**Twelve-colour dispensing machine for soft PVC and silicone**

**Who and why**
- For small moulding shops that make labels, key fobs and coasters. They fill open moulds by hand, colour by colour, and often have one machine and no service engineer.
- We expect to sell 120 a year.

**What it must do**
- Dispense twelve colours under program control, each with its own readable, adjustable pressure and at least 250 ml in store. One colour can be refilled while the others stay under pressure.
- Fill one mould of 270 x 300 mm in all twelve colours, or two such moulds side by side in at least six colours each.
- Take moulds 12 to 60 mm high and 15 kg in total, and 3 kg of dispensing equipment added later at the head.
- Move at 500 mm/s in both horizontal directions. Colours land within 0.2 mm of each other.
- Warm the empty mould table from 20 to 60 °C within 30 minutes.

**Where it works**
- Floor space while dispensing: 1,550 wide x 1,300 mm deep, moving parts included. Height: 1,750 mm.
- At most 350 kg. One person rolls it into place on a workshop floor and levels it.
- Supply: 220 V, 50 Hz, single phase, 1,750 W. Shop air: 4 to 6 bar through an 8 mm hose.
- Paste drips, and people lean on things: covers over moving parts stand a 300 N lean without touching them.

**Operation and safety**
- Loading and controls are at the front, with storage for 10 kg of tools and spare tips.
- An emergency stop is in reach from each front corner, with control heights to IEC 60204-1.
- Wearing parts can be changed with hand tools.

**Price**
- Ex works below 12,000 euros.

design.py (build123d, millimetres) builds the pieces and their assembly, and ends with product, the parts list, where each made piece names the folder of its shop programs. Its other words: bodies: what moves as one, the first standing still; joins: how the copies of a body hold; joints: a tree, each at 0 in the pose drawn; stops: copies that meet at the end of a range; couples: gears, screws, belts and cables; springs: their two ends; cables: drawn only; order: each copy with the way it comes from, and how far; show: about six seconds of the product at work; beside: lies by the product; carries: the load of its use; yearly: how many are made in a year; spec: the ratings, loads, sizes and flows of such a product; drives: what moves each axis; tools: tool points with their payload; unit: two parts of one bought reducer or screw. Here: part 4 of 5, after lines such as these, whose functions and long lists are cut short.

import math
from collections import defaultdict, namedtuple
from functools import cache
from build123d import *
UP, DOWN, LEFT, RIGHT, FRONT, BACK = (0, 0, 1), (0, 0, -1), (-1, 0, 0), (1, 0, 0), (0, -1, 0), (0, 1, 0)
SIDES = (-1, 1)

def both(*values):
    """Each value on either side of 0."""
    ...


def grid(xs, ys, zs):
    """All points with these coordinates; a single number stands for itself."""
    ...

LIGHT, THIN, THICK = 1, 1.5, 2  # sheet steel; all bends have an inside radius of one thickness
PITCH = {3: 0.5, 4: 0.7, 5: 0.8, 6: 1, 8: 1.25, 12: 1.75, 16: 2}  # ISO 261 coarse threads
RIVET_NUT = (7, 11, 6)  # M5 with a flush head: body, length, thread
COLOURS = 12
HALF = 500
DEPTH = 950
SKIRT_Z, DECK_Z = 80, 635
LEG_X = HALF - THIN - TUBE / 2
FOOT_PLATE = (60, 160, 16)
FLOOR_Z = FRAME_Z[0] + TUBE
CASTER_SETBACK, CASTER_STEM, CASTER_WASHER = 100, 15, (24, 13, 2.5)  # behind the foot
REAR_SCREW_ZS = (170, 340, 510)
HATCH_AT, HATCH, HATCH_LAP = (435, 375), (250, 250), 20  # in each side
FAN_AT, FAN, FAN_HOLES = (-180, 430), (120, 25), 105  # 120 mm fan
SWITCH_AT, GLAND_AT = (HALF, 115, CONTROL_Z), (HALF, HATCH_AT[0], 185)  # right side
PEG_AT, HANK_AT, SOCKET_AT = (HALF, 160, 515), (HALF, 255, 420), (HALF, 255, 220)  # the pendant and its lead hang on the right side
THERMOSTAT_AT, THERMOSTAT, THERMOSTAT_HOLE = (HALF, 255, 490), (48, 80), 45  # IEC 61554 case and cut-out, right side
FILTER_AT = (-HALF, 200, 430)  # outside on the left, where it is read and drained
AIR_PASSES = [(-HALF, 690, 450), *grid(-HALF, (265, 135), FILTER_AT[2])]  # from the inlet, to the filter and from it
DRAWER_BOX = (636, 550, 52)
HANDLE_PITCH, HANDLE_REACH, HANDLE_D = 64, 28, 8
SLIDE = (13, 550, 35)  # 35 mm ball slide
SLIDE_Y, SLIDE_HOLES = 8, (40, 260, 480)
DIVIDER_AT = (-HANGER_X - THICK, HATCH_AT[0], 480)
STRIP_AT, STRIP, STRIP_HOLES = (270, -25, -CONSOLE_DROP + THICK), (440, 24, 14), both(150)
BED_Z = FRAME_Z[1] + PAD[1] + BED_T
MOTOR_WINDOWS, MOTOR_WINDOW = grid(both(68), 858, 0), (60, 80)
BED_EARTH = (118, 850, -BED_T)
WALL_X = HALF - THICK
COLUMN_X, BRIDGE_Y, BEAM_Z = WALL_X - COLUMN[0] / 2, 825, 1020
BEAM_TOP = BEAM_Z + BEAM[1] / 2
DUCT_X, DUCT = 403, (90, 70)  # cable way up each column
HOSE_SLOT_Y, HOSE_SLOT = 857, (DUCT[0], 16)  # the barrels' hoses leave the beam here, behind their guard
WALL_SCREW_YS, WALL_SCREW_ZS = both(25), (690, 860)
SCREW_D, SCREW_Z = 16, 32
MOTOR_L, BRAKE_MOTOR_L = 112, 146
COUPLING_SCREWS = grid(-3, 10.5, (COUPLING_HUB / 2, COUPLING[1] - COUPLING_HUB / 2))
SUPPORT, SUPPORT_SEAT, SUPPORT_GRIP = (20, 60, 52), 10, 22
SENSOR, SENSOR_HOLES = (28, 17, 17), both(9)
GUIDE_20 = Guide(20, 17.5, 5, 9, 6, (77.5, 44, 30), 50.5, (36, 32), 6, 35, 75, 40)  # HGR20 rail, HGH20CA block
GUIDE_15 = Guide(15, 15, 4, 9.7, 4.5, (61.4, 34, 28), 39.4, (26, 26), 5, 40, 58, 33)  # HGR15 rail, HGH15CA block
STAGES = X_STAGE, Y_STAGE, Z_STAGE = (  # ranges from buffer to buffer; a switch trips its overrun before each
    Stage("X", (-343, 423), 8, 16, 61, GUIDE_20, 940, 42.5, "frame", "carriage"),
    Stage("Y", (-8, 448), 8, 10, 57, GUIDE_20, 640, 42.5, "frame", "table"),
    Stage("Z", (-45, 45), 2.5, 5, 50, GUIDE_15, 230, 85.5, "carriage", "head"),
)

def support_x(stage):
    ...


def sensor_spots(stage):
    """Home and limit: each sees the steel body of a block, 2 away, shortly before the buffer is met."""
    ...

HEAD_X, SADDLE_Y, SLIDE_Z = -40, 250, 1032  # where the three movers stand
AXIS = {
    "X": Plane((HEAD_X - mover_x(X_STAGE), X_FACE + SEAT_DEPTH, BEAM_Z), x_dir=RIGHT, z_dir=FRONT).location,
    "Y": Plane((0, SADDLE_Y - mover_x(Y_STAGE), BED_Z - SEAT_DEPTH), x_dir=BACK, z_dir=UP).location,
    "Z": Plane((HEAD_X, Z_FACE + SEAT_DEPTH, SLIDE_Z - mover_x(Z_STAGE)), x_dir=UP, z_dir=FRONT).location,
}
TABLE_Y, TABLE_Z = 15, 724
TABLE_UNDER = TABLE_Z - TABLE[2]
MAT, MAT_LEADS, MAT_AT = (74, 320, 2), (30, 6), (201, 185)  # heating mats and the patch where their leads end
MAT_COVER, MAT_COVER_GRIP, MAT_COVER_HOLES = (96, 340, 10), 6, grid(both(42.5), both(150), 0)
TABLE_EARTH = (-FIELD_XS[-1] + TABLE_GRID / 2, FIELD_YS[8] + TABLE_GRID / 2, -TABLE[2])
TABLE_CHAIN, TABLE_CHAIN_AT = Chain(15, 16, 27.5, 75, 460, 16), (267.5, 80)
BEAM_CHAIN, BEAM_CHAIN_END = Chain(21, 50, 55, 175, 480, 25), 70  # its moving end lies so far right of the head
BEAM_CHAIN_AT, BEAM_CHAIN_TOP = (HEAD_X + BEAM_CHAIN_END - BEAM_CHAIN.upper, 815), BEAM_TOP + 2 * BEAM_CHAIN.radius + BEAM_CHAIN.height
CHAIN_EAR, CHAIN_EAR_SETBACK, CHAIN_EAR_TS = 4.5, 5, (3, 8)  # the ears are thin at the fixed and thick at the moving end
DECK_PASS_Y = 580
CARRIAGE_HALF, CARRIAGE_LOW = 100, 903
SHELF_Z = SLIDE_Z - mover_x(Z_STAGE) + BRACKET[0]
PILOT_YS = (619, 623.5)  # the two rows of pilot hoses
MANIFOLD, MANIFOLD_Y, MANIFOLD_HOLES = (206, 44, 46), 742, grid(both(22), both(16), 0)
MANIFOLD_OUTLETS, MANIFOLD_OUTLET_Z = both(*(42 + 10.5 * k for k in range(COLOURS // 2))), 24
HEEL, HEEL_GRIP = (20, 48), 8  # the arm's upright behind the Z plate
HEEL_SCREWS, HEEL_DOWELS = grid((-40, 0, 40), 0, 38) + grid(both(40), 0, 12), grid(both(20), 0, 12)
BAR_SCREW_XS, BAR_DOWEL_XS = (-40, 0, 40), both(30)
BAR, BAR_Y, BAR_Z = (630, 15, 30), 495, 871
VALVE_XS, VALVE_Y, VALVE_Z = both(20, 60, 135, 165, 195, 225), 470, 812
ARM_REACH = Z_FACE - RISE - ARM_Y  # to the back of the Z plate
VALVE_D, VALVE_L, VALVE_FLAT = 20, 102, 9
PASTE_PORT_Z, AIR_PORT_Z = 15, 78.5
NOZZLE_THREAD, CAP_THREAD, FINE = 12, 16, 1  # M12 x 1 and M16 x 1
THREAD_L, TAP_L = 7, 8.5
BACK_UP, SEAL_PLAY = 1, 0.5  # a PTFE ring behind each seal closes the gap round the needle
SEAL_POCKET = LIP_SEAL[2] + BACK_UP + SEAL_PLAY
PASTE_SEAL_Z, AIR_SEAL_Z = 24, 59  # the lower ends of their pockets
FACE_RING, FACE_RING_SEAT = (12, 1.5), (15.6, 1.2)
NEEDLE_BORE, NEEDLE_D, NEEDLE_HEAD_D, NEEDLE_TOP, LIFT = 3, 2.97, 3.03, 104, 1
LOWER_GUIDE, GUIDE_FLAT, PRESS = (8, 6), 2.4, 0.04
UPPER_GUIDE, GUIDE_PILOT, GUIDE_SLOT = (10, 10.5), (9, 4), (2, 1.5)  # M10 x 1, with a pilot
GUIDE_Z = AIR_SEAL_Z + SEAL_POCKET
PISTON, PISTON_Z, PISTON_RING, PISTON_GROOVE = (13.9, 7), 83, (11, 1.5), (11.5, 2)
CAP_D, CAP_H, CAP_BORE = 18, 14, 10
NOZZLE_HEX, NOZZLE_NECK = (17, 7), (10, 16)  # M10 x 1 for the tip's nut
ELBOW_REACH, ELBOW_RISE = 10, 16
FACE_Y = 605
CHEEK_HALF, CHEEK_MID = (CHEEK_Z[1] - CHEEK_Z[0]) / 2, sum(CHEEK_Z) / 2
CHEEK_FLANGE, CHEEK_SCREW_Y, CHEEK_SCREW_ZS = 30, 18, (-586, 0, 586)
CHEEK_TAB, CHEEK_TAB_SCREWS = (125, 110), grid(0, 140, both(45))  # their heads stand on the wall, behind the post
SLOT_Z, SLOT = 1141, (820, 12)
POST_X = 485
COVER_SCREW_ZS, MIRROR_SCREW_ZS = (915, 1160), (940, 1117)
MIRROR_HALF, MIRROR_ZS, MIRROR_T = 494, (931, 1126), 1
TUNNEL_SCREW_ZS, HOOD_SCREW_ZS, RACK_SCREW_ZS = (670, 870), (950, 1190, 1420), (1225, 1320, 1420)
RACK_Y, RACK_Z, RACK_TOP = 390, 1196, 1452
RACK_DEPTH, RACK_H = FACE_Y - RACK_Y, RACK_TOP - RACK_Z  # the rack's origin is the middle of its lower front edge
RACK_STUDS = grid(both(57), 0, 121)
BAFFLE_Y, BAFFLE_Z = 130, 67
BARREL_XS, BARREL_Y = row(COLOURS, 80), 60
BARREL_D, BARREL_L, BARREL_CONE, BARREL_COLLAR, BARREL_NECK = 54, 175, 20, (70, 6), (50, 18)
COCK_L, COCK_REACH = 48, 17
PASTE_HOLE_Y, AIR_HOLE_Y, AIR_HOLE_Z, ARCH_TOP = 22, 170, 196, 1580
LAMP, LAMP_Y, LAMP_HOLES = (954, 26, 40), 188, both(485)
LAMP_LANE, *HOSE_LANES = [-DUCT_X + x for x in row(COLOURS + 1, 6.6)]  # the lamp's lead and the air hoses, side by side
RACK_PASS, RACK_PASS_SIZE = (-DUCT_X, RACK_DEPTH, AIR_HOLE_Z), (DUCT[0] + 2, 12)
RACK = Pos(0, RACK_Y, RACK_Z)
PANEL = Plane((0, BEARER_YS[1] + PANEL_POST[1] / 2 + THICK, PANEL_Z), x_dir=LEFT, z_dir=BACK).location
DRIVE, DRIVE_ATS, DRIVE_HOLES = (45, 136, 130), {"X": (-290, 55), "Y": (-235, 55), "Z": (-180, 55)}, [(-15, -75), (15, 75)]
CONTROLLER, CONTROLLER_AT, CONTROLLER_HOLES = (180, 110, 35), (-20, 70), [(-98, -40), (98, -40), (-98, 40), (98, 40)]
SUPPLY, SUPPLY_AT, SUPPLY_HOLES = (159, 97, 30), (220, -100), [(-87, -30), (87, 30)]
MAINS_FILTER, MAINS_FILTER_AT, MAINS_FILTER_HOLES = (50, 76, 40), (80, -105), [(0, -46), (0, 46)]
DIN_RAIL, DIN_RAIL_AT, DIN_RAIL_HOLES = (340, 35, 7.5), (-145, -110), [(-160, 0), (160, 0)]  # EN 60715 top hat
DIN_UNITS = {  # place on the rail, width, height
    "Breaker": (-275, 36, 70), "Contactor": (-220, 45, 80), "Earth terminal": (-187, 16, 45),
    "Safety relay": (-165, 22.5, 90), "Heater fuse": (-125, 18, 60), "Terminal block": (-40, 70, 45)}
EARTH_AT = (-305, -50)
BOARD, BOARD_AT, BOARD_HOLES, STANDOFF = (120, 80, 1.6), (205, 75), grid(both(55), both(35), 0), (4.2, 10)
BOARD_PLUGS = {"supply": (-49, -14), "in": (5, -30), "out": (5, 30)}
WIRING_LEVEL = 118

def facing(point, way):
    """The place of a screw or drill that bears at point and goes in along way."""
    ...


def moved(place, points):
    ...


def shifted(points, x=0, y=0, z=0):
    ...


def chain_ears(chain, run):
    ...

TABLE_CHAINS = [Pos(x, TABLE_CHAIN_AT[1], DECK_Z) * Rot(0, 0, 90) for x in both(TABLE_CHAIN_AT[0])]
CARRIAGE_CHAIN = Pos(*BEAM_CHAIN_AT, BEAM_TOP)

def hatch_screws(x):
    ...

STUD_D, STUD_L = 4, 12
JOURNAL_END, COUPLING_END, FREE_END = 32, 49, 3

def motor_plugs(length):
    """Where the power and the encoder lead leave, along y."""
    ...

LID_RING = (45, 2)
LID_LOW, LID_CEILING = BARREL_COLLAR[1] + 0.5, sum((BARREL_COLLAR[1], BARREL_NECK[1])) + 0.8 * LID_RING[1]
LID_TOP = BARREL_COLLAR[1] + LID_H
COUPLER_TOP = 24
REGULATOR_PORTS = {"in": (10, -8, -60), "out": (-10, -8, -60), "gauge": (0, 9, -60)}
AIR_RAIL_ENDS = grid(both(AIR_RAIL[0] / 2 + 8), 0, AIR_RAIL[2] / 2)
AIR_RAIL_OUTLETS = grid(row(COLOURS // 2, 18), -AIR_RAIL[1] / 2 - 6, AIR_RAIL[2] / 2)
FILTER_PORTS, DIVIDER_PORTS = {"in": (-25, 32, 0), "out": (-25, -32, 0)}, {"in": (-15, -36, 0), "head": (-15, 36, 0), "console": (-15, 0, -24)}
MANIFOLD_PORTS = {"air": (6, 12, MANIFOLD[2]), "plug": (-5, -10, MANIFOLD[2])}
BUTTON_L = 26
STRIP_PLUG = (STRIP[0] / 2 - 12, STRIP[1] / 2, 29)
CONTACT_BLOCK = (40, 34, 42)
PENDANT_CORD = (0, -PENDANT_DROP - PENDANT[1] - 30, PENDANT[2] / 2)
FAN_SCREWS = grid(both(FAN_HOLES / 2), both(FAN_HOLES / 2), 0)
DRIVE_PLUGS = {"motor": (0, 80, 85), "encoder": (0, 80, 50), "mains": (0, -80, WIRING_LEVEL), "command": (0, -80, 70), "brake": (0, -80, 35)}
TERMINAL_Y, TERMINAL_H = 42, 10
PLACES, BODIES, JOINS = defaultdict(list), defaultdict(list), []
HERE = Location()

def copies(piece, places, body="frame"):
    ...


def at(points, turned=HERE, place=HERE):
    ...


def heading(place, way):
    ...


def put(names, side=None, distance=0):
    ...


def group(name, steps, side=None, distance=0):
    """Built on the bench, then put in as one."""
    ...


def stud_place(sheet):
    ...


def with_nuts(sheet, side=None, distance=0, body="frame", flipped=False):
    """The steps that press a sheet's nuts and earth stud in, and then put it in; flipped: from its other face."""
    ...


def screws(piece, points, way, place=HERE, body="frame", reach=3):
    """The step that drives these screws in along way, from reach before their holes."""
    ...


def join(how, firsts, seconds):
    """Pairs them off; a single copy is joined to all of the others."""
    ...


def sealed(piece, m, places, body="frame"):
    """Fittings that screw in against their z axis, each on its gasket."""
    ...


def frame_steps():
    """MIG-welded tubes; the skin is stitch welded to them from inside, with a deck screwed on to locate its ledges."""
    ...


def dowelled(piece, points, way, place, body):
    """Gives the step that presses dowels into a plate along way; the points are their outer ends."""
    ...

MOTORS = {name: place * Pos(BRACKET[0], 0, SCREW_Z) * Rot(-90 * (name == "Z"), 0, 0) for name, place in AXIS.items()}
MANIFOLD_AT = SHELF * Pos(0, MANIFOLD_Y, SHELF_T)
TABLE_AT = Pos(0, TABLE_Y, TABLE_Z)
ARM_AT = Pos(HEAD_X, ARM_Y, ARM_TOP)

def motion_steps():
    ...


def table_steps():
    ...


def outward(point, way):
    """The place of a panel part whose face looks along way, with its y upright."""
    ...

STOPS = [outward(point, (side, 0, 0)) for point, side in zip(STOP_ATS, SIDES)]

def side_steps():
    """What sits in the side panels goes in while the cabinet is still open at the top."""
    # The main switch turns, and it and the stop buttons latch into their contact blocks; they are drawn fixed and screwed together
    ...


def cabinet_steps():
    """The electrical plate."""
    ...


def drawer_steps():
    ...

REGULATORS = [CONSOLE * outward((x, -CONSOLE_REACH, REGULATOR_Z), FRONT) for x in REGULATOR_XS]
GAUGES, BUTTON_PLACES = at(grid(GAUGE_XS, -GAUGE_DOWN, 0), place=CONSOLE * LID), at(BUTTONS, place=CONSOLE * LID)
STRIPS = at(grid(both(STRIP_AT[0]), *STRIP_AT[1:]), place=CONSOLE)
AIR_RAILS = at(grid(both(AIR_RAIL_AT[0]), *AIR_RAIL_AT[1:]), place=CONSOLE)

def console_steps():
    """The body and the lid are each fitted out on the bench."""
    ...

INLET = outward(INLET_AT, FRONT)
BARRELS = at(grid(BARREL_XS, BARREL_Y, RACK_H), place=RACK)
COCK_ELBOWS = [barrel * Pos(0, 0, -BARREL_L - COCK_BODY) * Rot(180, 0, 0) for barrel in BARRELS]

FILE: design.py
def housing_steps():
    steps = []
    for side, wall in zip(SIDES, ("Left wall", "Right wall")):
        out, inward = (side, 0, 0), (-side, 0, 0)
        cheek = Pos(side * HALF, FACE_Y, CHEEK_MID) * Rot(0, 90 - 90 * side, 0)
        front = copies("Cheek inlet plate" if side < 0 else "Cheek plate", [cheek])
        back = copies("Cheek plate", [cheek * Pos(0, DEPTH - FACE_Y, 0) * Rot(180, 0, 0)])
        skin, caps = copies("Cheek skin", [cheek * Pos(0, THICK, 0)]), copies("Cheek cap", at(grid(0, THICK, both(CHEEK_HALF - THIN / 2)), place=cheek))
        for plate in (front, back):
            join("weld", plate, skin + caps)
        tab = copies("Cheek tab", [cheek])
        join("weld", front, tab)
        bench = [put(skin), *with_nuts(front, FRONT, 40), *with_nuts(back, BACK, 40), put(caps, inward, 50), *with_nuts(tab, inward, 20)]
        if side < 0:
            bench += [put(copies("Inlet cock", [INLET]) + copies("Inlet lever", [INLET]), FRONT, 25), put(copies("Inlet nut", [INLET * Pos(0, 0, -THICK - 5)]), BACK, 45)]
        ys, zs = (FACE_Y + CHEEK_SCREW_Y, DEPTH - CHEEK_SCREW_Y), [CHEEK_MID + z for z in CHEEK_SCREW_ZS]
        sheet = copies(wall, [Pos(side * HALF, FACE_Y, 0)])
        fitting = with_nuts(sheet, out, 160)
        if side < 0:
            guard = copies("Hose guard", [HERE])
            join("weld", guard, sheet)
            fitting[0]["steps"].insert(1, put(guard, RIGHT, 40))
        steps += [*fitting,
                  screws("Button screw M4x8", grid(side * HALF, [BRIDGE_Y + y for y in WALL_SCREW_YS], WALL_SCREW_ZS), inward), *group(f"{wall} cheek", bench, out, 140),
                  screws("Button screw M4x8", grid(side * WALL_X, ys, zs[1:]), out, reach=40),
                  {"put": screws("Button screw M4x8", shifted(CHEEK_TAB_SCREWS, side * WALL_X, FACE_Y, CHEEK_MID), out)["put"], "path": [(-side * 48, 0, 0), (0, -200, 0)]},
                  screws("Button screw M4x8", [(side * (HALF - THIN), ys[0], zs[0])], out, reach=90)]
    tray, face, baffle = (copies(name, [RACK]) for name in ("Rack tray", "Rack face", "Rack baffle"))
    ends = copies("Rack end", [RACK * Pos(x, 0, 0) for x in (-HALF, WALL_X)])
    for sheet in (tray, face):
        join("weld", sheet, ends)
    join("weld", baffle, tray)
    lamp = RACK * Pos(0, LAMP_Y, 0)
    below = copies("Hose grommet", at(grid(BARREL_XS, PASTE_HOLE_Y, THICK), place=RACK))
    behind = copies("Rack trim", [RACK * Pos(*RACK_PASS)])
    between = copies("Top grommet", [RACK * Pos(LAMP_LANE, LAMP_Y, BAFFLE_Z)])
    join("snap", baffle, between)
    above = copies("Top grommet", at(grid(BARREL_XS, AIR_HOLE_Y, RACK_H), place=RACK))
    join("snap", tray, below + behind)
    join("snap", face, above)
    studded = [put(face), screws("Button screw M3x6", RACK_STUDS, BACK, RACK), put(copies("Nut M3", [RACK * facing(point, FRONT) for point in shifted(RACK_STUDS, y=THIN)]), BACK, 100)]
    bench = [*with_nuts(tray), put(behind, FRONT, 10), put(baffle, FRONT, 60), put(ends[:1], LEFT, 10), put(ends[1:], RIGHT, 10), *group("rack face", studded, FRONT, 220),
             put(below, UP, 20), put(above + between, UP, 10),
             put(copies("Lamp", [lamp]), DOWN, 10), screws("Button screw M4x8", grid(LAMP_HOLES, 0, -1.5), UP, lamp)]
    cover = Pos(0, FACE_Y, 0)
    mirror_ = cover * Pos(0, -THIN, 0)
    trim = copies("Slot trim", [cover * Pos(0, 0, SLOT_Z)])
    join("snap", trim, ["Bridge cover-1"])
    left, right = (screws("Button screw M4x8", grid(x, FACE_Y + THICK, RACK_SCREW_ZS), FRONT) for x in both(POST_X))
    return [*steps, *with_nuts(copies("Bridge cover", [cover]), FRONT, 40), screws("Cap screw M4x8", grid(both(POST_X), -THIN, COVER_SCREW_ZS), BACK, cover), put(trim, FRONT, 6),
            put(copies("Mirror plate", [mirror_]), FRONT, 10), screws("Button screw M4x8", grid(both(POST_X), -MIRROR_T, MIRROR_SCREW_ZS), BACK, mirror_),
            screws("Button screw M3x6", [(0, -MIRROR_T, MIRROR_SCREW_ZS[1])], BACK, mirror_),
            *group("rack", bench, FRONT, 60), {"put": left["put"], "path": [(0, 30, 0), (160, 0, 0), (0, 0, 320)]}, right]  # the left screws come in round the hose guard


VALVES = at(grid([HEAD_X + x for x in VALVE_XS], VALVE_Y, VALVE_Z))
PASTE_ELBOW, PILOT_ELBOW = outward((0, -VALVE_FLAT, PASTE_PORT_Z), FRONT), outward((0, VALVE_FLAT, AIR_PORT_Z), BACK)
STROKE_SCREW_L, STROKE_SCREWS = 20, []


def valve_steps(k, valve):
    part = lambda piece, z=0, turned=HERE, body="head": copies(piece, [valve * Pos(0, 0, z) * turned], body)
    moving = f"needle {k + 1}"
    body, nozzle, tip = part("Valve body"), part("Nozzle"), part("Tip")
    seals = part("Lip seal", PASTE_SEAL_Z + SEAL_POCKET - BACK_UP, Rot(180, 0, 0)), part("Lip seal", AIR_SEAL_Z + BACK_UP)
    rings = part("Back-up ring", PASTE_SEAL_Z + SEAL_POCKET - BACK_UP), part("Back-up ring", AIR_SEAL_Z)
    upper, lower = part("Upper guide", GUIDE_Z), part("Lower guide", THREAD_L - LOWER_GUIDE[1])
    needle, piston = part("Needle", body=moving), part("Piston", PISTON_Z, body=moving)
    join("press", lower + piston + tip, nozzle + needle + nozzle)
    seat = [put(nozzle), put(lower, UP, 10), put(part("Face ring", FACE_RING_SEAT[1] / 2), UP, 10)]
    plunger = [put(piston), put(part("Piston ring", PISTON_Z + PISTON[1] / 2, body=moving), UP, 10), put(needle, UP, 110)]
    stroke = screws(f"Cap screw M5x{STROKE_SCREW_L}", [(0, 0, NEEDLE_TOP + LIFT + STROKE_SCREW_L)], DOWN, valve, "head")
    STROKE_SCREWS.extend(stroke["put"])
    return group(f"valve {k + 1}", [
        put(body), put(rings[0], DOWN, 32), put(seals[0], DOWN, 32), put(rings[1], UP, 45), put(seals[1], UP, 45), put(upper, UP, 40),
        put(part("Seal cage", THREAD_L), DOWN, 28),
        *group(f"seat {k + 1}", seat, DOWN, 12), *group(f"plunger {k + 1}", plunger, UP, 120),
        put(part("Valve spring", PISTON_Z + PISTON[1]), UP, 22), put(part("Valve cap", VALVE_L), UP, 14), put(part("Stroke nut", VALVE_L + CAP_H), UP, 5),
        stroke, *sealed("Pilot elbow", 5, [valve * PILOT_ELBOW], "head"), put(tip, DOWN, 10), put(part("Tip nut"), DOWN, 30)], UP, 120)


def head_steps():
    arm, bar = copies("Arm", [ARM_AT], "head"), Pos(HEAD_X, BAR_Y, BAR_Z)
    holders = [Pos(valve.position.X, VALVE_Y, BAR_Z) for valve in VALVES]
    fitted = [put(copies("Valve bar", [bar], "head")), put(copies("Valve holder", holders, "head"), FRONT, 10), screws("Cap screw M4x25", grid(VALVE_XS, BAR[1], 0), FRONT, bar, "head")]
    bench = [put(arm), *dowelled("Dowel 6x20", grid(BAR_DOWEL_XS, BAR[1] - 9, 0), BACK, bar, "head")(arm), *group("valve bar", fitted, FRONT, 15),
             screws("Cap screw M5x20", grid(BAR_SCREW_XS, BAR[1] - 7.5, 0), BACK, bar, "head", 35)]
    steps = group("arm", bench)
    steps[-1]["path"] = [(0, 12, 0), (0, 0, -75)]  # off the dowels, then down
    steps.append(screws("Cap screw M6x20", shifted(HEEL_SCREWS, y=ARM_REACH + HEEL_GRIP), FRONT, ARM_AT, "head", 15))
    for k, valve in enumerate(VALVES):
        steps += valve_steps(k, valve)
    return [*steps, screws("Set screw M4x4", [(holder.position.X, VALVE_Y - (VALVE_D - 0.05) / 2 - 4, BAR_Z) for holder in holders], BACK, body="head"),
            *sealed("Paste elbow", 5, [valve * PASTE_ELBOW for valve in VALVES], "head")]


PENDANT_AT, FAN_PLACE = outward(PEG_AT, RIGHT), outward((FAN_AT[0], DEPTH - THIN, FAN_AT[1]), FRONT)
PLUG_AT = Pos(570, 760, 0)


def closing_steps():
    # The handles of the outlet cocks and of the air inlet turn a quarter; they are drawn fixed
    barrels, outlets = copies("Barrel", BARRELS), [barrel * Pos(0, 0, -BARREL_L) for barrel in BARRELS]
    join("rests", barrels, ["Rack face-1"])
    pendant = copies("Pendant", [PENDANT_AT]) + copies("Pendant keys", [PENDANT_AT])
    join("rests", pendant[:1], ["Pendant peg-1"])
    rear = Pos(0, DEPTH - THIN, 0)
    fan = [*with_nuts(copies("Rear panel", [rear])), put(copies("Fan", [FAN_PLACE]), FRONT, 10), screws("Button screw M4x35", shifted(FAN_SCREWS, z=-THIN), UP, FAN_PLACE),
           put(copies("Nylon nut M4", at(shifted(FAN_SCREWS, z=FAN[1]), place=FAN_PLACE)), FRONT, 12)]
    return [put(barrels, UP, 180), put(copies("Gasket M10", [outlet * Rot(180, 0, 0) for outlet in outlets]), DOWN, 4),
            put(copies("Outlet cock", outlets) + copies("Cock handle", outlets), DOWN, 8), *sealed("Cock elbow", 10, COCK_ELBOWS),
            put(copies("Lid ring", [barrel * Pos(0, 0, LID_CEILING - 0.4 * LID_RING[1]) for barrel in BARRELS]), UP, 10),
            put(copies("Barrel lid", BARRELS), UP, 25), *sealed("Lid fitting", 10, [barrel * Pos(0, 0, LID_TOP) for barrel in BARRELS]),
            put(copies("Tunnel plate", [rear]), BACK, 20), screws("Button screw M4x8", grid(both(POST_X), DEPTH, TUNNEL_SCREW_ZS), FRONT),
            put(copies("Hood", [rear]), BACK, 360), screws("Button screw M4x8", grid(both(POST_X), DEPTH, HOOD_SCREW_ZS), FRONT),
            *group("rear panel", fan, BACK, 40), screws("Button screw M5x12", grid(both(LEG_X), DEPTH, REAR_SCREW_ZS), FRONT),
            *(step for side in SIDES for step in (put(copies("Hatch", [Pos(side * HALF, *HATCH_AT) * Rot(0, 0, 90 + 90 * side)]), (side, 0, 0), 10),
                                                  screws("Button screw M3x6", hatch_screws(side * (HALF + THIN)), (-side, 0, 0)))),
            {"put": pendant, "path": [(0, 0, 6), (40, 0, 0)]}, put(copies("Mains plug", [PLUG_AT]), RIGHT, 100)]


ORDER = frame_steps() + side_steps() + console_steps() + drawer_steps() + motion_steps() + table_steps() + cabinet_steps() + housing_steps() + head_steps() + closing_steps()


def placed(name, piece):
    return [place * piece for place in PLACES[name]]


# ================================================================ Hoses and cables
CLEAR_HOSE, AIR_HOSE = "#f2f2f0 plastic", "#2f6fd0 plastic"
POWER, MOTOR_LEAD, SIGNAL, EARTH = "black rubber", "#e07a20 plastic", "#77797c plastic", "#6fae3a plastic"
BEND = 3.5  # radius of a bend, in diameters


def spot(place, point):
    return moved(place, [point])[0]


def mark(body, point, way):
    return [body, [round(v, 1) for v in point], [round(v, 3) for v in Vector(way).normalized()]]


def bent(body, corners, d):
    """Points along straight runs with round bends."""
    points = [Vector(corner) for corner in corners]
    marks = [(points[0], points[1] - points[0])]
    for a, b, c in zip(points, points[1:], points[2:]):
        into, onward = (b - a).normalized(), (c - b).normalized()
        setback = BEND * d * math.tan(math.radians(into.get_angle(onward)) / 2)
        if setback > 1:
            marks += [(b - into * setback, into)] * ((b - into * setback - marks[-1][0]).dot(into) > 1) + [(b + onward * setback, onward)]
    marks += [(points[-1], points[-1] - points[-2])] * ((points[-1] - marks[-1][0]).length > 1)
    return [mark(body, *each) for each in marks]


def cable(d, finish, corners, body="frame"):
    return {"d": d, "finish": finish, "through": bent(body, corners, d)}


def chained(d, finish, chain, place, lane, mover, fixed, moving):
    """From the fixed corners through a cable chain, and on by the moving corners."""
    low, high, ahead = chain.height / 2, chain.height / 2 + 2 * chain.radius, heading(place, RIGHT)
    inside = lambda x, z: spot(place, (x, lane, z))
    loop = [mark(mover, inside(0, low), -Vector(ahead)), mark(mover, inside(-chain.radius, (low + high) / 2), UP), mark(mover, inside(0, high), ahead)]
    return {"d": d, "finish": finish, "through": bent("frame", [*fixed, inside(chain.lower - 10, low)], d) + loop + bent(mover, [inside(chain.upper - 10, high), *moving], d)}


PASTE_BOWS = (  # an upper and a lower point of each paste hose
    ((-430, 195, 1135), (-285, 195, 1045)), ((-385, 200, 1130), (-270, 200, 1035)), ((-340, 215, 1130), (-250, 220, 1030)), ((-190, 215, 1140), (-145, 215, 1045)),
    ((-170, 220, 1135), (-115, 225, 1035)), ((-160, 260, 1140), (-100, 270, 1025)), ((220, 355, 1115), (95, 365, 990)), ((270, 315, 1130), (135, 320, 995)),
    ((260, 235, 1100), (170, 240, 1010)), ((305, 215, 1115), (205, 220, 1010)), ((455, 250, 1110), (285, 260, 990)), ((490, 220, 1075), (310, 225, 970)))


def paste_hoses():
    """Each hangs from its cock through the rack's tray, with 55 to spare at the far ends of X and Z."""
    hoses = []
    for elbow, valve, bow in zip(COCK_ELBOWS, VALVES, PASTE_BOWS):
        start, end = Vector(spot(elbow, (0, COCK_REACH, 14))), Vector(spot(valve * PASTE_ELBOW, (0, ELBOW_RISE, ELBOW_REACH)))
        hole, (upper, lower) = Vector(start.X, RACK_Y + PASTE_HOLE_Y, RACK_Z - 2), map(Vector, bow)
        through = bent("frame", [start, (hole.X, hole.Y, start.Z), hole], 6)
        through += [mark("frame", upper, lower - hole), mark("head", lower, end - upper + Vector(0, 0, 60)), mark("head", end, DOWN)]
        hoses.append({"d": 6, "finish": CLEAR_HOSE, "through": through})
    return hoses


def pilot_hoses():
    """From the solenoids down behind the bridge cover, out through its slot and in a bow to the valves' cylinders, with 50 to spare at the bottom of Z."""
    hoses = []
    for k, (x, valve) in enumerate(zip(MANIFOLD_OUTLETS, VALVES)):
        side, rank = (1, k - COLOURS // 2) if x > 0 else (-1, COLOURS // 2 - 1 - k)
        start, end = spot(MANIFOLD_AT, (x, -MANIFOLD[1] / 2, MANIFOLD_OUTLET_Z)), spot(valve * PILOT_ELBOW, (0, ELBOW_RISE, ELBOW_REACH))
        lane, y, level, out = HEAD_X + side * (11.5 - 4.6 * (rank // 2)), PILOT_YS[1 - rank % 2], start[2] + 4.5 * rank, SLOT_Z + 4.5 * (rank % 2) - 2
        through = bent("carriage", [start, (start[0], start[1] - 20, start[2]), (start[0], y + 30, level), (start[0], y, level), (lane, y, level), (lane, y, out), (lane, FACE_Y - 8, out)], 4)
        tie = (HEAD_X + side * (50 + 2 * (rank // 2)), 500 + 4.5 * (rank % 2), 1100 + 4 * (rank // 2))
        fork = (HEAD_X + side * max(90 + 8 * rank, abs(end[0] - HEAD_X) - 30), 440 + 4.5 * (rank % 2), 1035 + 4 * rank)
        through += [mark("carriage", tie, (side * 2, -2, -1.2)), mark("head", fork, (end[0] - tie[0], 0, -110)), mark("head", (*end[:2], end[2] + 30), DOWN), mark("head", end, DOWN)]
        hoses.append({"d": 4, "finish": CLEAR_HOSE, "through": through})
    return hoses


def barrel_hoses():
    """From each regulator up the left column, over the guard into the rack, and into its barrel's lid; a branch feeds its gauge."""
    hoses = []
    for k, (regulator, gauge, barrel, lane) in enumerate(zip(REGULATORS, GAUGES, BARRELS, HOSE_LANES)):
        start, lid = spot(regulator, REGULATOR_PORTS["out"]), spot(barrel, (0, 0, LID_TOP + COUPLER_TOP))
        low, high, rise, level = 600 + 7 * k, 505 + 7 * k, HOSE_SLOT_Y - 2, RACK_Z + AIR_HOLE_Z
        back, arch = RACK_Y + AIR_HOLE_Y, (AIR_HOLE_Y - BARREL_Y) / 2
        over = [(lane, high, level), (lid[0] - 35, high, level), (lid[0], back, level + 30)] if k else [(lane, back, level)]
        through = bent("frame", [start, (start[0], low, start[2]), (lane, low, start[2]), (lane, rise, start[2]), (lane, rise, level), *over, (lid[0], back, ARCH_TOP - arch)], 6)
        through += [mark("frame", (lid[0], back - arch, ARCH_TOP), FRONT), mark("frame", (*lid[:2], ARCH_TOP - arch), DOWN), mark("frame", lid, DOWN)]
        hoses.append({"d": 6, "finish": CLEAR_HOSE, "through": through})
        port, stem = spot(regulator, REGULATOR_PORTS["gauge"]), spot(gauge, (0, 0, -42))
        loop = (stem[0] + 28, stem[1] + 22, port[2] + 12)  # slack for lifting the lid
        hoses.append({"d": 4, "finish": AIR_HOSE, "through": [mark("frame", port, BACK), mark("frame", (loop[0] + 8, stem[1] - 15, port[2] - 4), BACK), mark("frame", loop, LEFT),
                                                              mark("frame", (stem[0] + 2, stem[1] + 8, port[2] + 12), (-1, -2, 2)), mark("frame", stem, heading(gauge, UP))]})
    return hoses


def panel_point(spot_, x=0, y=0, z=0):
    return spot(PANEL, (spot_[0] + x, spot_[1] + y, z))


def terminal(name, x, side):
    """On a unit on the rail: side is 1 for its upper and -1 for its lower row."""
    place, _, height = DIN_UNITS[name]
    return panel_point((place, DIN_RAIL_AT[1]), x, 32 * side, height)


def port(x, side):
    """On the controller."""
    return panel_point(CONTROLLER_AT, x, side * TERMINAL_Y, CONTROLLER[2] + TERMINAL_H)


def drive_plug(axis, name):
    return panel_point(DRIVE_ATS[axis], *DRIVE_PLUGS[name])


def board_plug(name):
    return panel_point(BOARD_AT, *BOARD_PLUGS[name], STANDOFF[1] - THICK + BOARD[2])


LEVEL_Y = PANEL.position.Y + WIRING_LEVEL
LANE_Z, SIDE_LANE = 288, 400  # the wiring channel under the drives, and the way past the plate's edge


def lifted(point):
    return (point[0], LEVEL_Y, point[2])


def wire(d, finish, start, end):
    """Across the electrical plate."""
    return cable(d, finish, [start, lifted(start), lifted(end), end])


def past_plate(side, z, end, offset=0):
    """Round the plate's edge at height z and down onto a terminal."""
    x = side * SIDE_LANE + offset
    turn_up = [(end[0], LEVEL_Y, LANE_Z)] if end[2] > LANE_Z + 50 else []
    return [(x, 700, z), (x, LEVEL_Y, z), *turn_up, lifted(end), end]


def from_above(x, y, z, end):
    """Down from (x, y) to height z, and onto a terminal in the plate's upper row."""
    return [(x, y, z), (end[0], LEVEL_Y - 25, z), (end[0], LEVEL_Y - 25, end[2]), end]


def onto_drive(x, y, z, end):
    return [(x, y, z), (*end[:2], z), end]


def air_lines():
    filter_in, filter_out = (spot(Pos(*FILTER_AT), FILTER_PORTS[name]) for name in ("in", "out"))
    divider, console = (spot(Pos(*DIVIDER_AT), DIVIDER_PORTS[name]) for name in ("in", "console"))
    inlet, ((_, y, z), (_, out, level), (_, back, _)) = spot(INLET, (0, 0, -20)), AIR_PASSES
    (first, second), (third, _) = (moved(rail, AIR_RAIL_ENDS) for rail in AIR_RAILS)
    lines = [cable(8, AIR_HOSE, [inlet, (inlet[0], y, inlet[2]), (inlet[0], y, z), (-440, y, z), (-440, out, level), (filter_in[0], out, level), filter_in]),
             cable(8, AIR_HOSE, [filter_out, (filter_out[0], back, level), (-400, back, level), (-400, 220, level), (divider[0], 330, divider[2]), divider]),
             cable(8, AIR_HOSE, [console, (*console[:2], 400), (-420, console[1], 400), (-420, 90, 400), (-408, 90, 525), (-408, first[1], 525), (-330, *first[1:]), first]),
             cable(8, AIR_HOSE, [second, third])]
    for outlet, regulator in zip((point for rail in AIR_RAILS for point in moved(rail, AIR_RAIL_OUTLETS)), REGULATORS):
        end = spot(regulator, REGULATOR_PORTS["in"])
        between = (Vector(outlet) + Vector(end)) / 2 - Vector(0, 0, 5)
        lines.append({"d": 6, "finish": AIR_HOSE, "through": [mark("frame", outlet, FRONT), mark("frame", between, Vector(end) - Vector(outlet) + Vector(0, 25, 0)), mark("frame", end, FRONT)]})
    return lines


def carriage_lines():
    """Up the right column and through the chain on the beam, which bends the thickest lead at 7.8 diameters."""
    x, top, z, edge = DUCT_X - 28, BEAM_TOP + BEAM_CHAIN.height / 2, BEAM_CHAIN_TOP - BEAM_CHAIN.height / 2, HEAD_X + BEAM_CHAIN_END + 30
    power, encoder = moved(MOTORS["Z"], motor_plugs(BRAKE_MOTOR_L))
    air, plug = (spot(MANIFOLD_AT, MANIFOLD_PORTS[name]) for name in ("air", "plug"))
    low, high = moved(AXIS["Z"], shifted(sensor_spots(Z_STAGE), SENSOR[0] / 2, 0, SENSOR[2] / 2))
    source, under, (left, right) = spot(Pos(*DIVIDER_AT), DIVIDER_PORTS["head"]), SHELF_Z - 10, (HEAD_X + side for side in both(CARRIAGE_HALF + 4))
    lines = []
    for d, finish, lane, start, finish_at in (
            (3, SIGNAL, -21, lambda y: from_above(x, y, 500, port(-70, 1))[::-1], lambda y: [(right, y, z), (right, y, under), (right, low[1], under), (*low[:2], under - 30), low]),
            (3, SIGNAL, -17, lambda y: from_above(x, y, 505, port(-55, 1))[::-1],
             lambda y: [(right, y, z), (right, y, under - 5), (right, MANIFOLD_Y, under - 5), (left, MANIFOLD_Y, under), (left, high[1], under), (*high[:2], under - 30), high]),
            (6, SIGNAL, -11.5, lambda y: onto_drive(x, y, 545, drive_plug("Z", "encoder"))[::-1], lambda y: [(edge, y, z), (edge, y, encoder[2]), (encoder[0], y, encoder[2]), encoder]),
            (7, SIGNAL, -4, lambda y: from_above(x, y, 575, board_plug("out"))[::-1], lambda y: [(edge, y, z), (edge, y, 1322), (*plug[:2], 1322), plug]),
            (8, AIR_HOSE, 5, lambda y: [source, (source[0], 620, source[2]), (source[0], 620, 320), (x, 620, 320), (x, y, 320)],
             lambda y: [(edge, y, z), (edge, y, 1310), (*air[:2], 1310), air]),
            (7, MOTOR_LEAD, 14, lambda y: onto_drive(x, y, 555, drive_plug("Z", "motor"))[::-1], lambda y: [(edge, y, z), (edge, y, power[2]), (power[0], y, power[2]), power])):
        y = BEAM_CHAIN_AT[1] + lane
        lines.append(chained(d, finish, BEAM_CHAIN, CARRIAGE_CHAIN, lane, "carriage", [*start(y), (x, y, top)], finish_at(y)))
    return lines


def axis_lines():
    """Motors and switches of X and Y."""
    x, lane = DUCT_X + 33, SENSOR[2] / 2
    power, encoder = moved(MOTORS["X"], motor_plugs(MOTOR_L))
    home, limit = moved(AXIS["X"], shifted(sensor_spots(X_STAGE), z=lane))
    cheek = HALF + 20  # each switch's lead leaves away from the carriage, through the cheek at its end into the beam, and down that column
    lines = [cable(7, MOTOR_LEAD, [power, (*power[:2], 1092), (power[0], 815, 1092), (x, 815, 1092), *onto_drive(x, 815, 530, drive_plug("X", "motor"))]),
             cable(6, SIGNAL, [encoder, (*encoder[:2], 1102), (encoder[0], 802, 1102), (x, 802, 1102), *onto_drive(x, 802, 520, drive_plug("X", "encoder"))]),
             *(cable(3, SIGNAL, [*shifted([switch], side * SENSOR[0] / 2), (side * cheek, *switch[1:]), (side * cheek, y, switch[2]), (side * (x + 5), y, switch[2]),
                                 *from_above(side * (x + 5), y, z, port(pin, 1))])
               for side, switch, y, z, pin in ((1, limit, 826, 510, -40), (-1, home, 834, 535, -25)))]
    power, encoder = moved(MOTORS["Y"], motor_plugs(MOTOR_L))
    lines += [cable(7, MOTOR_LEAD, [power, (-72, *power[1:]), *onto_drive(-72, power[1], 565, drive_plug("Y", "motor"))]),
              cable(6, SIGNAL, [encoder, (-85, *encoder[1:]), (-85, 850, encoder[2]), *onto_drive(-85, 850, 585, drive_plug("Y", "encoder"))])]
    for start, end in zip(moved(AXIS["Y"], shifted(sensor_spots(Y_STAGE), SENSOR[0] / 2, 0, lane)), (port(-10, 1), port(5, 1))):
        lines.append(cable(3, SIGNAL, [start, (start[0], 830, start[2]), *from_above(start[0], 830, 520, end)]))
    return lines


def heater_lines():
    """Each mat has two double-insulated single cores, which the table's chains bend at 7.8 diameters; beside them run the earth on the left and the sensor's lead on the right."""
    z, y, low = TABLE_UNDER - TABLE_CHAIN.height / 2, TABLE_Y + MAT_AT[1], DECK_Z + TABLE_CHAIN.height / 2
    back = lambda pin: spot(outward(THERMOSTAT_AT, RIGHT), (pin, 12, -THERMOSTAT[1]))
    to_deck = lambda x, lane, level: [(x, DECK_PASS_Y + 3 + lane / 2, level), (x, DECK_PASS_Y + 3 + lane / 2, low)]
    lines = []
    for k, (side, d, finish, lane) in enumerate(((-1, 3.5, POWER, -4), (-1, 3.5, POWER, 0), (1, 3.5, POWER, -4), (1, 3.5, POWER, 0), (1, 3, SIGNAL, 4))):
        x, start, level = side * TABLE_CHAIN_AT[0] - lane, back(8 * k - 16), 340 + 5 * k
        fixed = [start, (380, *start[1:]), (380, start[1], level), (380, DECK_PASS_Y + 3 + lane / 2, level), *to_deck(x, lane, level)]
        groove = [(side * (MAT_AT[0] + reach), y - side * lane, TABLE_UNDER - d / 2) for reach in (MAT_COVER[0] / 2, MAT[0] / 2)]
        lines.append(chained(d, finish, TABLE_CHAIN, TABLE_CHAINS[side > 0], lane, "table", fixed, [(x, groove[0][1], z + 4), *groove]))
    x, stud = -TABLE_CHAIN_AT[0] - 4, spot(TABLE_AT, shifted([TABLE_EARTH], z=-2.8)[0])
    fixed = [*past_plate(-1, 256, panel_point(EARTH_AT, z=10))[::-1], *to_deck(x, 4, 256)]
    feed = spot(outward(THERMOSTAT_AT, RIGHT), (0, -12, -THERMOSTAT[1]))
    return [*lines, chained(2.5, EARTH, TABLE_CHAIN, TABLE_CHAINS[0], 4, "table", fixed, [(x, stud[1] - 30, z), (*stud[:2], z), stud]),
            cable(5, POWER, [feed, (395, *feed[1:]), (395, feed[1], 250), *past_plate(1, 250, terminal("Heater fuse", 0, -1), 12)])]


def supply_lines():
    (x, y, z), inside = GLAND_AT, 420
    low, high, bond = (spot(outward(SWITCH_AT, RIGHT), (pin, 0, -THIN - CONTACT_BLOCK[2])) for pin in (-12, 0, 12))
    plug, lamp = spot(PLUG_AT, (0, -22, 18)), spot(RACK, (LAMP_LANE, LAMP_Y, 0))
    into, out = (panel_point(MAINS_FILTER_AT, 0, 28 * side, MAINS_FILTER[2]) for side in (-1, 1))
    mains, volts = (panel_point(SUPPLY_AT, 12 - SUPPLY[0] / 2, 25 * side, SUPPLY[2]) for side in (-1, 1))
    earth, fan = panel_point(EARTH_AT, z=14), spot(FAN_PLACE, (0, 5 - FAN[0] / 2 - 4, FAN[1]))
    lines = [cable(9, POWER, [plug, (plug[0], y + 80, plug[2]), (plug[0], y, z - 110), (plug[0], y, z), (inside, y, z), (inside, low[1], z), (inside, *low[1:]), low]),
             cable(7, POWER, [high, (inside + 5, *high[1:]), (inside + 5, high[1], 200), *past_plate(1, 200, terminal("Breaker", 0, -1), 25)]),
             cable(4, EARTH, [bond, (inside + 15, *bond[1:]), (inside + 15, bond[1], LANE_Z), *past_plate(1, LANE_Z, earth, -12)]),
             wire(6, POWER, terminal("Breaker", 0, 1), into), wire(6, POWER, out, terminal("Contactor", 0, 1)), wire(5, POWER, (out[0] - 12, *out[1:]), mains),
             wire(5, POWER, terminal("Contactor", 16, -1), terminal("Heater fuse", 0, 1)),
             cable(5, SIGNAL, [lamp, (*lamp[:2], RACK_Z + AIR_HOLE_Z), (LAMP_LANE, HOSE_SLOT_Y - 2, RACK_Z + AIR_HOLE_Z), (LAMP_LANE, HOSE_SLOT_Y - 2, 330),
                               (40 - SIDE_LANE, LEVEL_Y, 275), lifted(light := terminal("Terminal block", -10, 1)), light]),
             wire(5, SIGNAL, volts, terminal("Terminal block", 25, -1)), wire(4, SIGNAL, terminal("Terminal block", 10, 1), port(30, -1)),
             wire(4, SIGNAL, terminal("Terminal block", -25, -1), terminal("Safety relay", 5, -1)), wire(3, SIGNAL, terminal("Safety relay", -5, 1), terminal("Contactor", 15, 1)),
             cable(4, SIGNAL, [relay := terminal("Safety relay", 5, 1), lifted(relay), (board_plug("supply")[0], LEVEL_Y, LANE_Z), lifted(board_plug("supply")), board_plug("supply")]),
             *(wire(2, finish, terminal("Terminal block", 27 + x, 1), (fan[0] - x, *fan[1:])) for x, finish in ((-2, "#c8201a plastic"), (2, POWER))),
             wire(6, SIGNAL, port(70, -1), board_plug("in")),
             wire(3, SIGNAL, terminal("Contactor", -15, 1), terminal("Safety relay", 0, 1)),  # the contactor's mirror contact, in the reset loop
             wire(3, SIGNAL, terminal("Safety relay", 9, 1), port(-80, -1))]  # tells the controller of a stop
    brake, relay = drive_plug("Z", "brake"), terminal("Safety relay", -5, -1)
    lines.append(cable(3, SIGNAL, [relay, lifted(relay), (brake[0], LEVEL_Y, LANE_Z - 8), (*brake[:2], LANE_Z - 8), brake]))
    for k, axis in enumerate(DRIVE_ATS):
        feed, plug, command, start = terminal("Contactor", 8 * k - 16, -1), drive_plug(axis, "mains"), drive_plug(axis, "command"), port(-45 - 15 * k, -1)
        lane = LANE_Z + 6 * (k - 1)
        lines += [cable(5, POWER, [feed, lifted(feed), (plug[0], LEVEL_Y, LANE_Z), plug]),
                  cable(5, SIGNAL, [start, (start[0], command[1], start[2]), (start[0], command[1], lane), (*command[:2], lane), command])]
    return lines


def earth_lines():
    """From the earth terminal to the frame, the rear panel, the deck and the bed."""
    frame, rear, deck = (spot(stud_place(f"{sheet}-1"), (0, 0, STUD_L - 2)) for sheet in ("Right panel", "Rear panel", "Deck"))
    bed, x, low = shifted([BED_EARTH], z=BED_Z - 2.8)[0], MOTOR_WINDOWS[1][0] + 17, FLOOR_Z + 15
    ends = [terminal("Earth terminal", lane, side) for side in SIDES for lane in both(4)]
    return [cable(4, EARTH, corners) for corners in (
        [frame, (SIDE_LANE + 45, *frame[1:]), (SIDE_LANE + 20, LEVEL_Y, ends[0][2]), lifted(ends[0]), ends[0]],
        [rear, (rear[0], LEVEL_Y + 20, rear[2]), (ends[1][0], LEVEL_Y + 20, low), (ends[1][0], LEVEL_Y - 40, low), (ends[1][0], LEVEL_Y - 40, ends[1][2]), ends[1]],
        [deck, (x, *deck[1:]), *from_above(x, deck[1], LANE_Z + 10, ends[2])], [bed, *from_above(*bed[:2], LANE_Z + 16, ends[3])])]


def operator_lines():
    """Buttons, stop buttons and pendant."""
    lines = []
    for place in BUTTON_PLACES:  # each lead loops forward, so that the lid lifts off
        start, knee = spot(place, (0, 0, -BUTTON_L)), spot(place, (0, 0, -BUTTON_L - 8))
        x = math.copysign(min(max(abs(start[0]) - 22, 80), 465), start[0])
        end = (x, STRIP_AT[1], DECK_Z + STRIP_AT[2] + STRIP[2])
        lines.append(cable(2, POWER, [start, knee, (x, -105, knee[2] - 22 - (knee[2] > 575) * 18), (x, -105, end[2] + 11), (*end[:2], end[2] + 11), end]))
    for side, strip, stop in zip(SIDES, STRIPS, STOPS):
        for d, rise, z, end in ((6, -2, 270 + 6 * side, port(-20 * side - 10, -1)), (4, 4, 235 + 3 * side, terminal("Safety relay", 9 * side, -1))):
            start, y = spot(strip, (-side * STRIP_PLUG[0], STRIP_PLUG[1], STRIP_PLUG[2] + rise)), DRAWER_BOX[1] + 20 + rise
            lines.append(cable(d, SIGNAL, [start, (start[0], y, start[2]), (start[0], y, z), (side * SIDE_LANE, 640, z), *past_plate(side, z, end)]))
        start, z = spot(stop, (0, 0, -THIN - CONTACT_BLOCK[2])), 244 + 2 * side
        lines.append(cable(4, SIGNAL, [start, (side * 438, *start[1:]), (side * 438, 70, start[2] - 40), (side * 438, 70, z), *past_plate(side, z, terminal("Safety relay", 2 * side, -1), 8 * side)]))
    inner, outer, cord = *(spot(outward(SOCKET_AT, RIGHT), (0, 0, z)) for z in (-16, 34)), spot(PENDANT_AT, PENDANT_CORD)
    _, y, z = HANK_AT  # the pendant's 2 m of lead hang in loops on their peg
    hank = [mark("frame", cord, DOWN), mark("frame", (cord[0] - 4, cord[1] + 35, 130), BACK)]
    for x in (HALF + 7, HALF + 13, HALF + 19):
        hank += [mark("frame", (x, y - 42, 290), UP), mark("frame", (x, y - 20, z - 15), UP), mark("frame", (x, y, z + 6.5), BACK), mark("frame", (x, y + 20, z - 15), DOWN),
                 mark("frame", (x, y + 42, 290), DOWN), mark("frame", (x + 3, y + 35, 185), DOWN), mark("frame", (x + 3, y, 150), FRONT), mark("frame", (x + 3, y - 35, 185), UP)]
    hank[-3:] = [mark("frame", (outer[0] + 20, y + 8, outer[2] + 25), DOWN), mark("frame", outer, LEFT)]
    return [*lines, cable(5, SIGNAL, [inner, (SIDE_LANE - 6, *inner[1:]), *past_plate(1, inner[2], port(50, -1), -6)]), {"d": 5, "finish": SIGNAL, "through": hank}]


# ================================================================ Pieces
S235, DC01, AL6061 = "mild steel S235", "steel DC01", "aluminium 6061-T6"

GREY, TURQUOISE, BLACK = "#b2b6bb paint", "#4ec2cf paint", "black plastic"
ANODISED, STAINLESS, NICKEL = "aluminium", "stainless steel", "nickel"


def thread(is_male, d, pitch, start, end):
    return {"male": is_male, "d": d, "pitch": pitch or PITCH[d], "from": list(start), "to": list(end)}


def male(d, z0, z1, pitch=None):
    return [thread(True, d, pitch, (0, 0, z0), (0, 0, z1))]


def female(d, z0, z1, pitch=None):
    return [thread(False, d, pitch, (0, 0, z0), (0, 0, z1))]


def tapped(m, points, way, depth):
    return [thread(False, m, None, point, Vector(point) + Vector(way) * depth) for point in points]


def block_threads(guide):
    return tapped(guide.m, grid(both(guide.holes[0] / 2), both(guide.holes[1] / 2), guide.block[2]), DOWN, guide.tapped)


def chain_threads(chain):
    return tapped(3, shifted(chain_ears(chain, chain.upper), z=chain.height + 2 * chain.radius), DOWN, CHAIN_EAR_TS[1])


def ball_screw_name(stage):
    return f"ball screw {'SFS' if stage.lead > 10 else 'SFU'}{SCREW_D}{stage.lead:02d}, C5, {COUPLING_END - support_x(stage) + SUPPORT[0] + FREE_END} long"


def made(material, finish, threads=None):
    return {"material": material, "finish": finish} | ({"threads": threads} if threads else {})


def unit(name, material, finish, grams, threads=None):
    return {"bought": name, "grams": grams} | made(material, finish, threads)


MADE = {
    "Front leg": made(S235, GREY),
    "Rear leg": made(S235, GREY),
    "Cross rail": made(S235, GREY),
    "Side rail": made(S235, GREY),
    "Foot plate": made(S235, GREY, female(16, 0, FOOT_PLATE[2])),
    "Bed pad": made(S235, GREY),
    "Panel post": made(S235, GREY),
    "Floor": made(DC01, GREY),
    "Left hanger": made(DC01, GREY),
    "Right hanger": made(DC01, GREY),
    "Front panel": made(DC01, GREY),
    "Left panel": made(DC01, GREY),
    "Right panel": made(DC01, GREY),
    "Hatch": made(DC01, GREY),
    "Rear panel": made(DC01, GREY),
    "Deck": made(DC01, GREY),
    "Pedestal end": made(DC01, GREY),
    "Pedestal lid": made(DC01, "white paint"),
    "Lid rib": made(S235, "white paint"),
    "Drawer face": made(DC01, TURQUOISE),
    "Drawer box": made(DC01, TURQUOISE),
    "Console lid": made(DC01, GREY),
    "Console tray": made(DC01, GREY),
    "Console bar": made(DC01, GREY),
    "Console end": made(DC01, GREY),
    "Lid strip": made(DC01, GREY),
    "Electrical plate": made("galvanised steel DX51D", "zinc steel"),
    "Valve board": made("FR4", "green plastic"),
    "Pendant peg": made("stainless steel 303", STAINLESS),
    "Bed": made(S235, GREY),
    "Column shoe": made(S235, GREY),
    "Column": made(S235, GREY),
    "Beam": made(S235, GREY),
    "X base": made(S235, GREY),
    "Motor bracket": made(AL6061, ANODISED),
    "Bearing cover": made(AL6061, ANODISED),
    "End support": made(AL6061, ANODISED),
    "Nut housing": made(AL6061, ANODISED),
    "Spacer": made(AL6061, ANODISED),
    "Z spacer": made(AL6061, ANODISED),
    "Saddle": made(AL6061, ANODISED),
    "Riser": made(AL6061, ANODISED),
    "Carriage": made(AL6061, ANODISED),
    "Shelf": made("aluminium 5052-H32", ANODISED),
    "Z plate": made(AL6061, ANODISED),
    "Arm": made(AL6061, ANODISED),
    "Table": made(AL6061, ANODISED),
    "Rear fence": made(AL6061, ANODISED),
    "Middle fence": made(AL6061, ANODISED),
    "Purge tray": made("stainless steel 304", STAINLESS),
    "Mat cover": made("phenolic laminate", "#4a3626 plastic"),
    "Valve bar": made(AL6061, ANODISED),
    "Valve holder": made(AL6061, ANODISED),
    "Valve body": made(AL6061, ANODISED, female(NOZZLE_THREAD, 0, TAP_L, FINE) + female(CAP_THREAD, VALVE_L, VALVE_L - TAP_L, FINE)
                       + female(UPPER_GUIDE[0], GUIDE_Z + UPPER_GUIDE[1], GUIDE_Z + GUIDE_PILOT[1], FINE)),
    "Nozzle": made("stainless steel 303", STAINLESS, male(NOZZLE_THREAD, 1.5, THREAD_L, FINE) + male(NOZZLE_NECK[0], -NOZZLE_HEX[1] - 1.5, -NOZZLE_NECK[1], FINE)),
    "Upper guide": made("brass C360", "brass", male(UPPER_GUIDE[0], GUIDE_PILOT[1] + 1.5, UPPER_GUIDE[1], FINE)),
    "Lower guide": made("brass C360", "brass"),
    "Seal cage": made("brass C360", "brass"),
    "Needle": made("bearing steel 100Cr6", "steel"),
    "Piston": made("brass C360", "brass"),
    "Valve spring": made("stainless steel 304", STAINLESS),
    "Valve cap": made(AL6061, ANODISED, male(CAP_THREAD, -1.5, -THREAD_L, FINE)),
    "Left wall": made(DC01, GREY),
    "Right wall": made(DC01, GREY),
    "Hose guard": made(DC01, GREY),
    "Cheek plate": made(DC01, TURQUOISE),
    "Cheek inlet plate": made(DC01, TURQUOISE),
    "Cheek skin": made(DC01, TURQUOISE),
    "Cheek cap": made(DC01, TURQUOISE),
    "Cheek tab": made(DC01, TURQUOISE),
    "Bridge cover": made(DC01, GREY),
    "Mirror plate": made("stainless steel 304", "#c9bfae polished stainless steel"),
    "Tunnel plate": made(DC01, "white paint"),
    "Hood": made(DC01, GREY),
    "Rack face": made(DC01, GREY),
    "Rack tray": made(DC01, GREY),
    "Rack baffle": made(DC01, GREY),
    "Rack end": made(DC01, GREY),
}
BOUGHT = {
    "Cap screw M3x8": {"bought": "ISO4762 M3x8", "finish": "blackened steel"},
    "Cap screw M3x10": {"bought": "ISO4762 M3x10", "finish": "blackened steel"},
    "Cap screw M3x20": {"bought": "ISO4762 M3x20", "finish": "blackened steel"},
    "Cap screw M3x25": {"bought": "ISO4762 M3x25", "finish": "blackened steel"},
    "Cap screw M4x8": {"bought": "ISO4762 M4x8", "finish": "blackened steel"},
    "Cap screw M4x12": {"bought": "ISO4762 M4x12", "finish": "blackened steel"},
    "Cap screw M4x16": {"bought": "ISO4762 M4x16", "finish": "blackened steel"},
    "Cap screw M4x20": {"bought": "ISO4762 M4x20", "finish": "blackened steel"},
    "Cap screw M4x25": {"bought": "ISO4762 M4x25", "finish": "blackened steel"},
    "Cap screw M4x40": {"bought": "ISO4762 M4x40", "finish": "blackened steel"},
    "Cap screw M5x16": {"bought": "ISO4762 M5x16", "finish": "blackened steel"},
    "Cap screw M5x20": {"bought": "ISO4762 M5x20", "finish": "blackened steel"},
    "Cap screw M5x35": {"bought": "ISO4762 M5x35", "finish": "blackened steel"},
    "Cap screw M6x8": {"bought": "ISO4762 M6x8", "finish": "blackened steel"},
    "Cap screw M6x20": {"bought": "ISO4762 M6x20", "finish": "blackened steel"},
    "Cap screw M6x30": {"bought": "ISO4762 M6x30", "finish": "blackened steel"},
    "Cap screw M6x45": {"bought": "ISO4762 M6x45", "finish": "blackened steel"},
    "Cap screw M8x25": {"bought": "ISO4762 M8x25", "finish": "blackened steel"},
    "Button screw M3x6": {"bought": "ISO7380 M3x6", "finish": STAINLESS},
    "Button screw M4x6": {"bought": "ISO7380 M4x6", "finish": STAINLESS},
    "Button screw M4x8": {"bought": "ISO7380 M4x8", "finish": STAINLESS},
    "Button screw M4x10": {"bought": "ISO7380 M4x10", "finish": STAINLESS},
    "Button screw M4x35": {"bought": "ISO7380 M4x35", "finish": STAINLESS},
    "Button screw M5x12": {"bought": "ISO7380 M5x12", "finish": STAINLESS},
    "Countersunk screw M4x16": {"bought": "ISO10642 M4x16"},
    "Bolt M8x25": {"bought": "ISO4017 M8x25"},
    "Earth washer M5": unit("toothed lock washer DIN 6798 A 5.3", "steel", "zinc steel", 0.2),
    "Earth washer M4": unit("toothed lock washer DIN 6798 A 4.3", "steel", "zinc steel", 0.15),
    "Set screw M4x4": {"bought": "ISO4026 M4x4", "finish": "blackened steel"},
    "Thumb screw M3x6": unit("knurled thumb screw DIN 653, M3 x 6", "steel", "blackened steel", 2.5, male(3, 0, -6)),
    "Dowel 6x20": {"bought": "ISO2338 6x20"},
    "Dowel 6x40": {"bought": "ISO2338 6x40"},
    "Dowel 8x24": {"bought": "ISO2338 8x24"},
    "E-clip": {"bought": "DIN6799 8"},
    "Foot nut": {"bought": "ISO4035 M16"},
    "Earth nut": {"bought": "ISO4032 M5"},
    "Stroke nut": {"bought": "ISO4035 M5"},
    "Nut M3": {"bought": "ISO4032 M3"},
    "Nut M4": {"bought": "ISO4032 M4"},
    "Nut M8": {"bought": "ISO4032 M8"},
    "Nylon nut M4": {"bought": "ISO10511 M4"},
    "Clinch nut M3": {"bought": "CLINCH M3"},
    "Clinch nut M4": {"bought": "CLINCH M4"},
    "Earth stud": {"bought": "STUD M4x12"},
    "Caster washer": {"bought": "ISO7089 M12"},
    "Rivet nut M5": unit("blind rivet nut M5, flush head", "steel", "zinc steel", 1.5, female(5, RIVET_NUT[2] - RIVET_NUT[1], -RIVET_NUT[1])),
    "Slot trim": unit("nylon grommet strip for 1.5 mm sheet, 1550 long", "PA6", "white plastic", 10) | {"flexible": True},
    "Window trim": unit("nylon grommet strip for 1.5 mm sheet, 840 long", "PA6", "white plastic", 6) | {"flexible": True},
    "Rack trim": unit("nylon grommet strip for 2 mm sheet, 200 long", "PA6", "white plastic", 1.5) | {"flexible": True},
    "Standoff": {"bought": "STANDOFF M3x10"},
    "Grommet": unit("rubber grommet for a 22 hole", "rubber", "black rubber", 1),
    "Hose grommet": unit("rubber grommet for a 14 hole in 2 mm sheet", "rubber", "#9a9c9e rubber", 0.8),
    "Top grommet": unit("rubber grommet for a 14 hole in 1.5 mm sheet", "rubber", "#9a9c9e rubber", 0.7),
    "Foot": unit("levelling foot M16 x 65 with an 84 pad", "steel", "chrome", 420, male(16, 50, 115)),
    "Foot pad": unit("levelling foot M16 x 65 with an 84 pad", "PA6", "#d9822b plastic", 50),
    "Caster": unit("low heavy-duty swivel caster 50 x 32, M12 stem, 200 kg", "steel", "zinc steel", 320, male(12, 0, CASTER_STEM)),
    "Caster wheel": unit("low heavy-duty swivel caster 50 x 32, M12 stem, 200 kg", "PA6", "#e9e2cf plastic", 65),
    "Drawer handle": unit("bow handle, 64 centres", "steel", "chrome", 40, tapped(4, grid(both(HANDLE_PITCH / 2), 0, 0), FRONT, 9)),
    "Slide channel": unit("ball-bearing drawer slide 35 x 550, 400 travel, with end stops and hold-in detent", "steel", "zinc steel", 280, tapped(4, grid(0, SLIDE_HOLES, 0), LEFT, 5)),
    "Slide runner": unit("ball-bearing drawer slide 35 x 550, 400 travel, with end stops and hold-in detent", "steel", "zinc steel", 190, tapped(4, grid(-SLIDE[0], [y + 30 for y in SLIDE_HOLES], 0), RIGHT, 7)),
    "X rail": unit("linear guide, HGH20CA blocks on HGR20 rail", "steel", "steel", 2075),
    "Y rail": unit("linear guide, HGH20CA blocks on HGR20 rail", "steel", "steel", 1410),
    "Z rail": unit("linear guide, HGH15CA blocks on HGR15 rail", "steel", "steel", 335),
    "Guide block": unit("linear guide, HGH20CA blocks on HGR20 rail", "steel", "steel", 300, block_threads(GUIDE_20)),
    "Z guide block": unit("linear guide, HGH15CA blocks on HGR15 rail", "steel", "steel", 180, block_threads(GUIDE_15)),
    "X ball screw": unit(ball_screw_name(X_STAGE), "steel", "steel", 1320, [thread(True, 12, FINE, (15, 0, 0), (JOURNAL_END, 0, 0))]),
    "X ball nut": unit(ball_screw_name(X_STAGE), "steel", "steel", 230),
    "Y ball screw": unit(ball_screw_name(Y_STAGE), "steel", "steel", 870, [thread(True, 12, FINE, (15, 0, 0), (JOURNAL_END, 0, 0))]),
    "Y ball nut": unit(ball_screw_name(Y_STAGE), "steel", "steel", 230),
    "Z ball screw": unit(ball_screw_name(Z_STAGE), "steel", "steel", 310, [thread(True, 12, FINE, (15, 0, 0), (JOURNAL_END, 0, 0))]),
    "Z ball nut": unit(ball_screw_name(Z_STAGE), "steel", "steel", 230),
    "Fixed bearing inner": unit("angular contact ball bearing 7001AC-2RS, 12 x 28 x 8", "steel", "steel", 7),
    "Fixed bearing outer": unit("angular contact ball bearing 7001AC-2RS, 12 x 28 x 8", "steel", "steel", 14),
    "Free bearing inner": {"bought": "BEARING 6000"},
    "Free bearing outer": {"bought": "BEARING 6000"},
    "Lock nut": unit("bearing lock nut RN12, M12 x 1", "steel", "blackened steel", 18, female(12, 0, 15, FINE)),
    "Coupling": unit("clamping double-disc coupling 30 x 35, bores 10 and 14, 6 N m, for 0.15 of offset", "aluminium", "aluminium", 50, tapped(3, shifted(COUPLING_SCREWS, 3.5), RIGHT, 8)),
    "Buffer": unit("polyurethane ring buffer 28 x 18 x 10", "TPU", "#c9a227 rubber", 4),
    "Servo motor": unit("AC servo motor 60 flange, 220 V 400 W, 1.27 N m, 3000 rpm rated, 5000 at most, 2500-line encoder", "aluminium", "black paint", 1200),
    "Servo shaft": unit("AC servo motor 60 flange, 220 V 400 W, 1.27 N m, 3000 rpm rated, 5000 at most, 2500-line encoder", "steel", "steel", 60),
    "Brake motor": unit("AC servo motor 60 flange, 220 V 400 W, 1.27 N m, 3000 rpm rated, 5000 at most, 2500-line encoder, 24 V spring-applied brake", "aluminium", "black paint", 1650),
    "Brake motor shaft": unit("AC servo motor 60 flange, 220 V 400 W, 1.27 N m, 3000 rpm rated, 5000 at most, 2500-line encoder, 24 V spring-applied brake", "steel", "steel", 60),
    "Limit sensor": unit("inductive proximity sensor 17 x 17 x 28, side sensing, 24 V NPN, 5 mm range", "plastic", "#e8b923 plastic", 25),
    "Table chain run": unit("cable drag chain 15 x 16, R27.5", "PA6", BLACK, 50),
    "Table chain loop": unit("cable drag chain 15 x 16, R27.5", "PA6", BLACK, 20, chain_threads(TABLE_CHAIN)),
    "Carriage chain run": unit("cable drag chain 21 x 50, R55", "PA6", BLACK, 160),
    "Carriage chain loop": unit("cable drag chain 21 x 50, R55", "PA6", BLACK, 125, chain_threads(BEAM_CHAIN)),
    "Heating mat": unit("self-adhesive silicone heating mat 220 V 250 W with sensor, 90 C thermostat and thermal fuse", "silicone", "#a8442c rubber", 90),
    "Barrel": unit("threaded dispensing barrel 330 ml, 6 bar", "PP", "#cfd2d2 plastic", 75, male(BARREL_NECK[0], BARREL_COLLAR[1], BARREL_COLLAR[1] + BARREL_NECK[1], 2) + female(10, -BARREL_L, 8 - BARREL_L, FINE)),
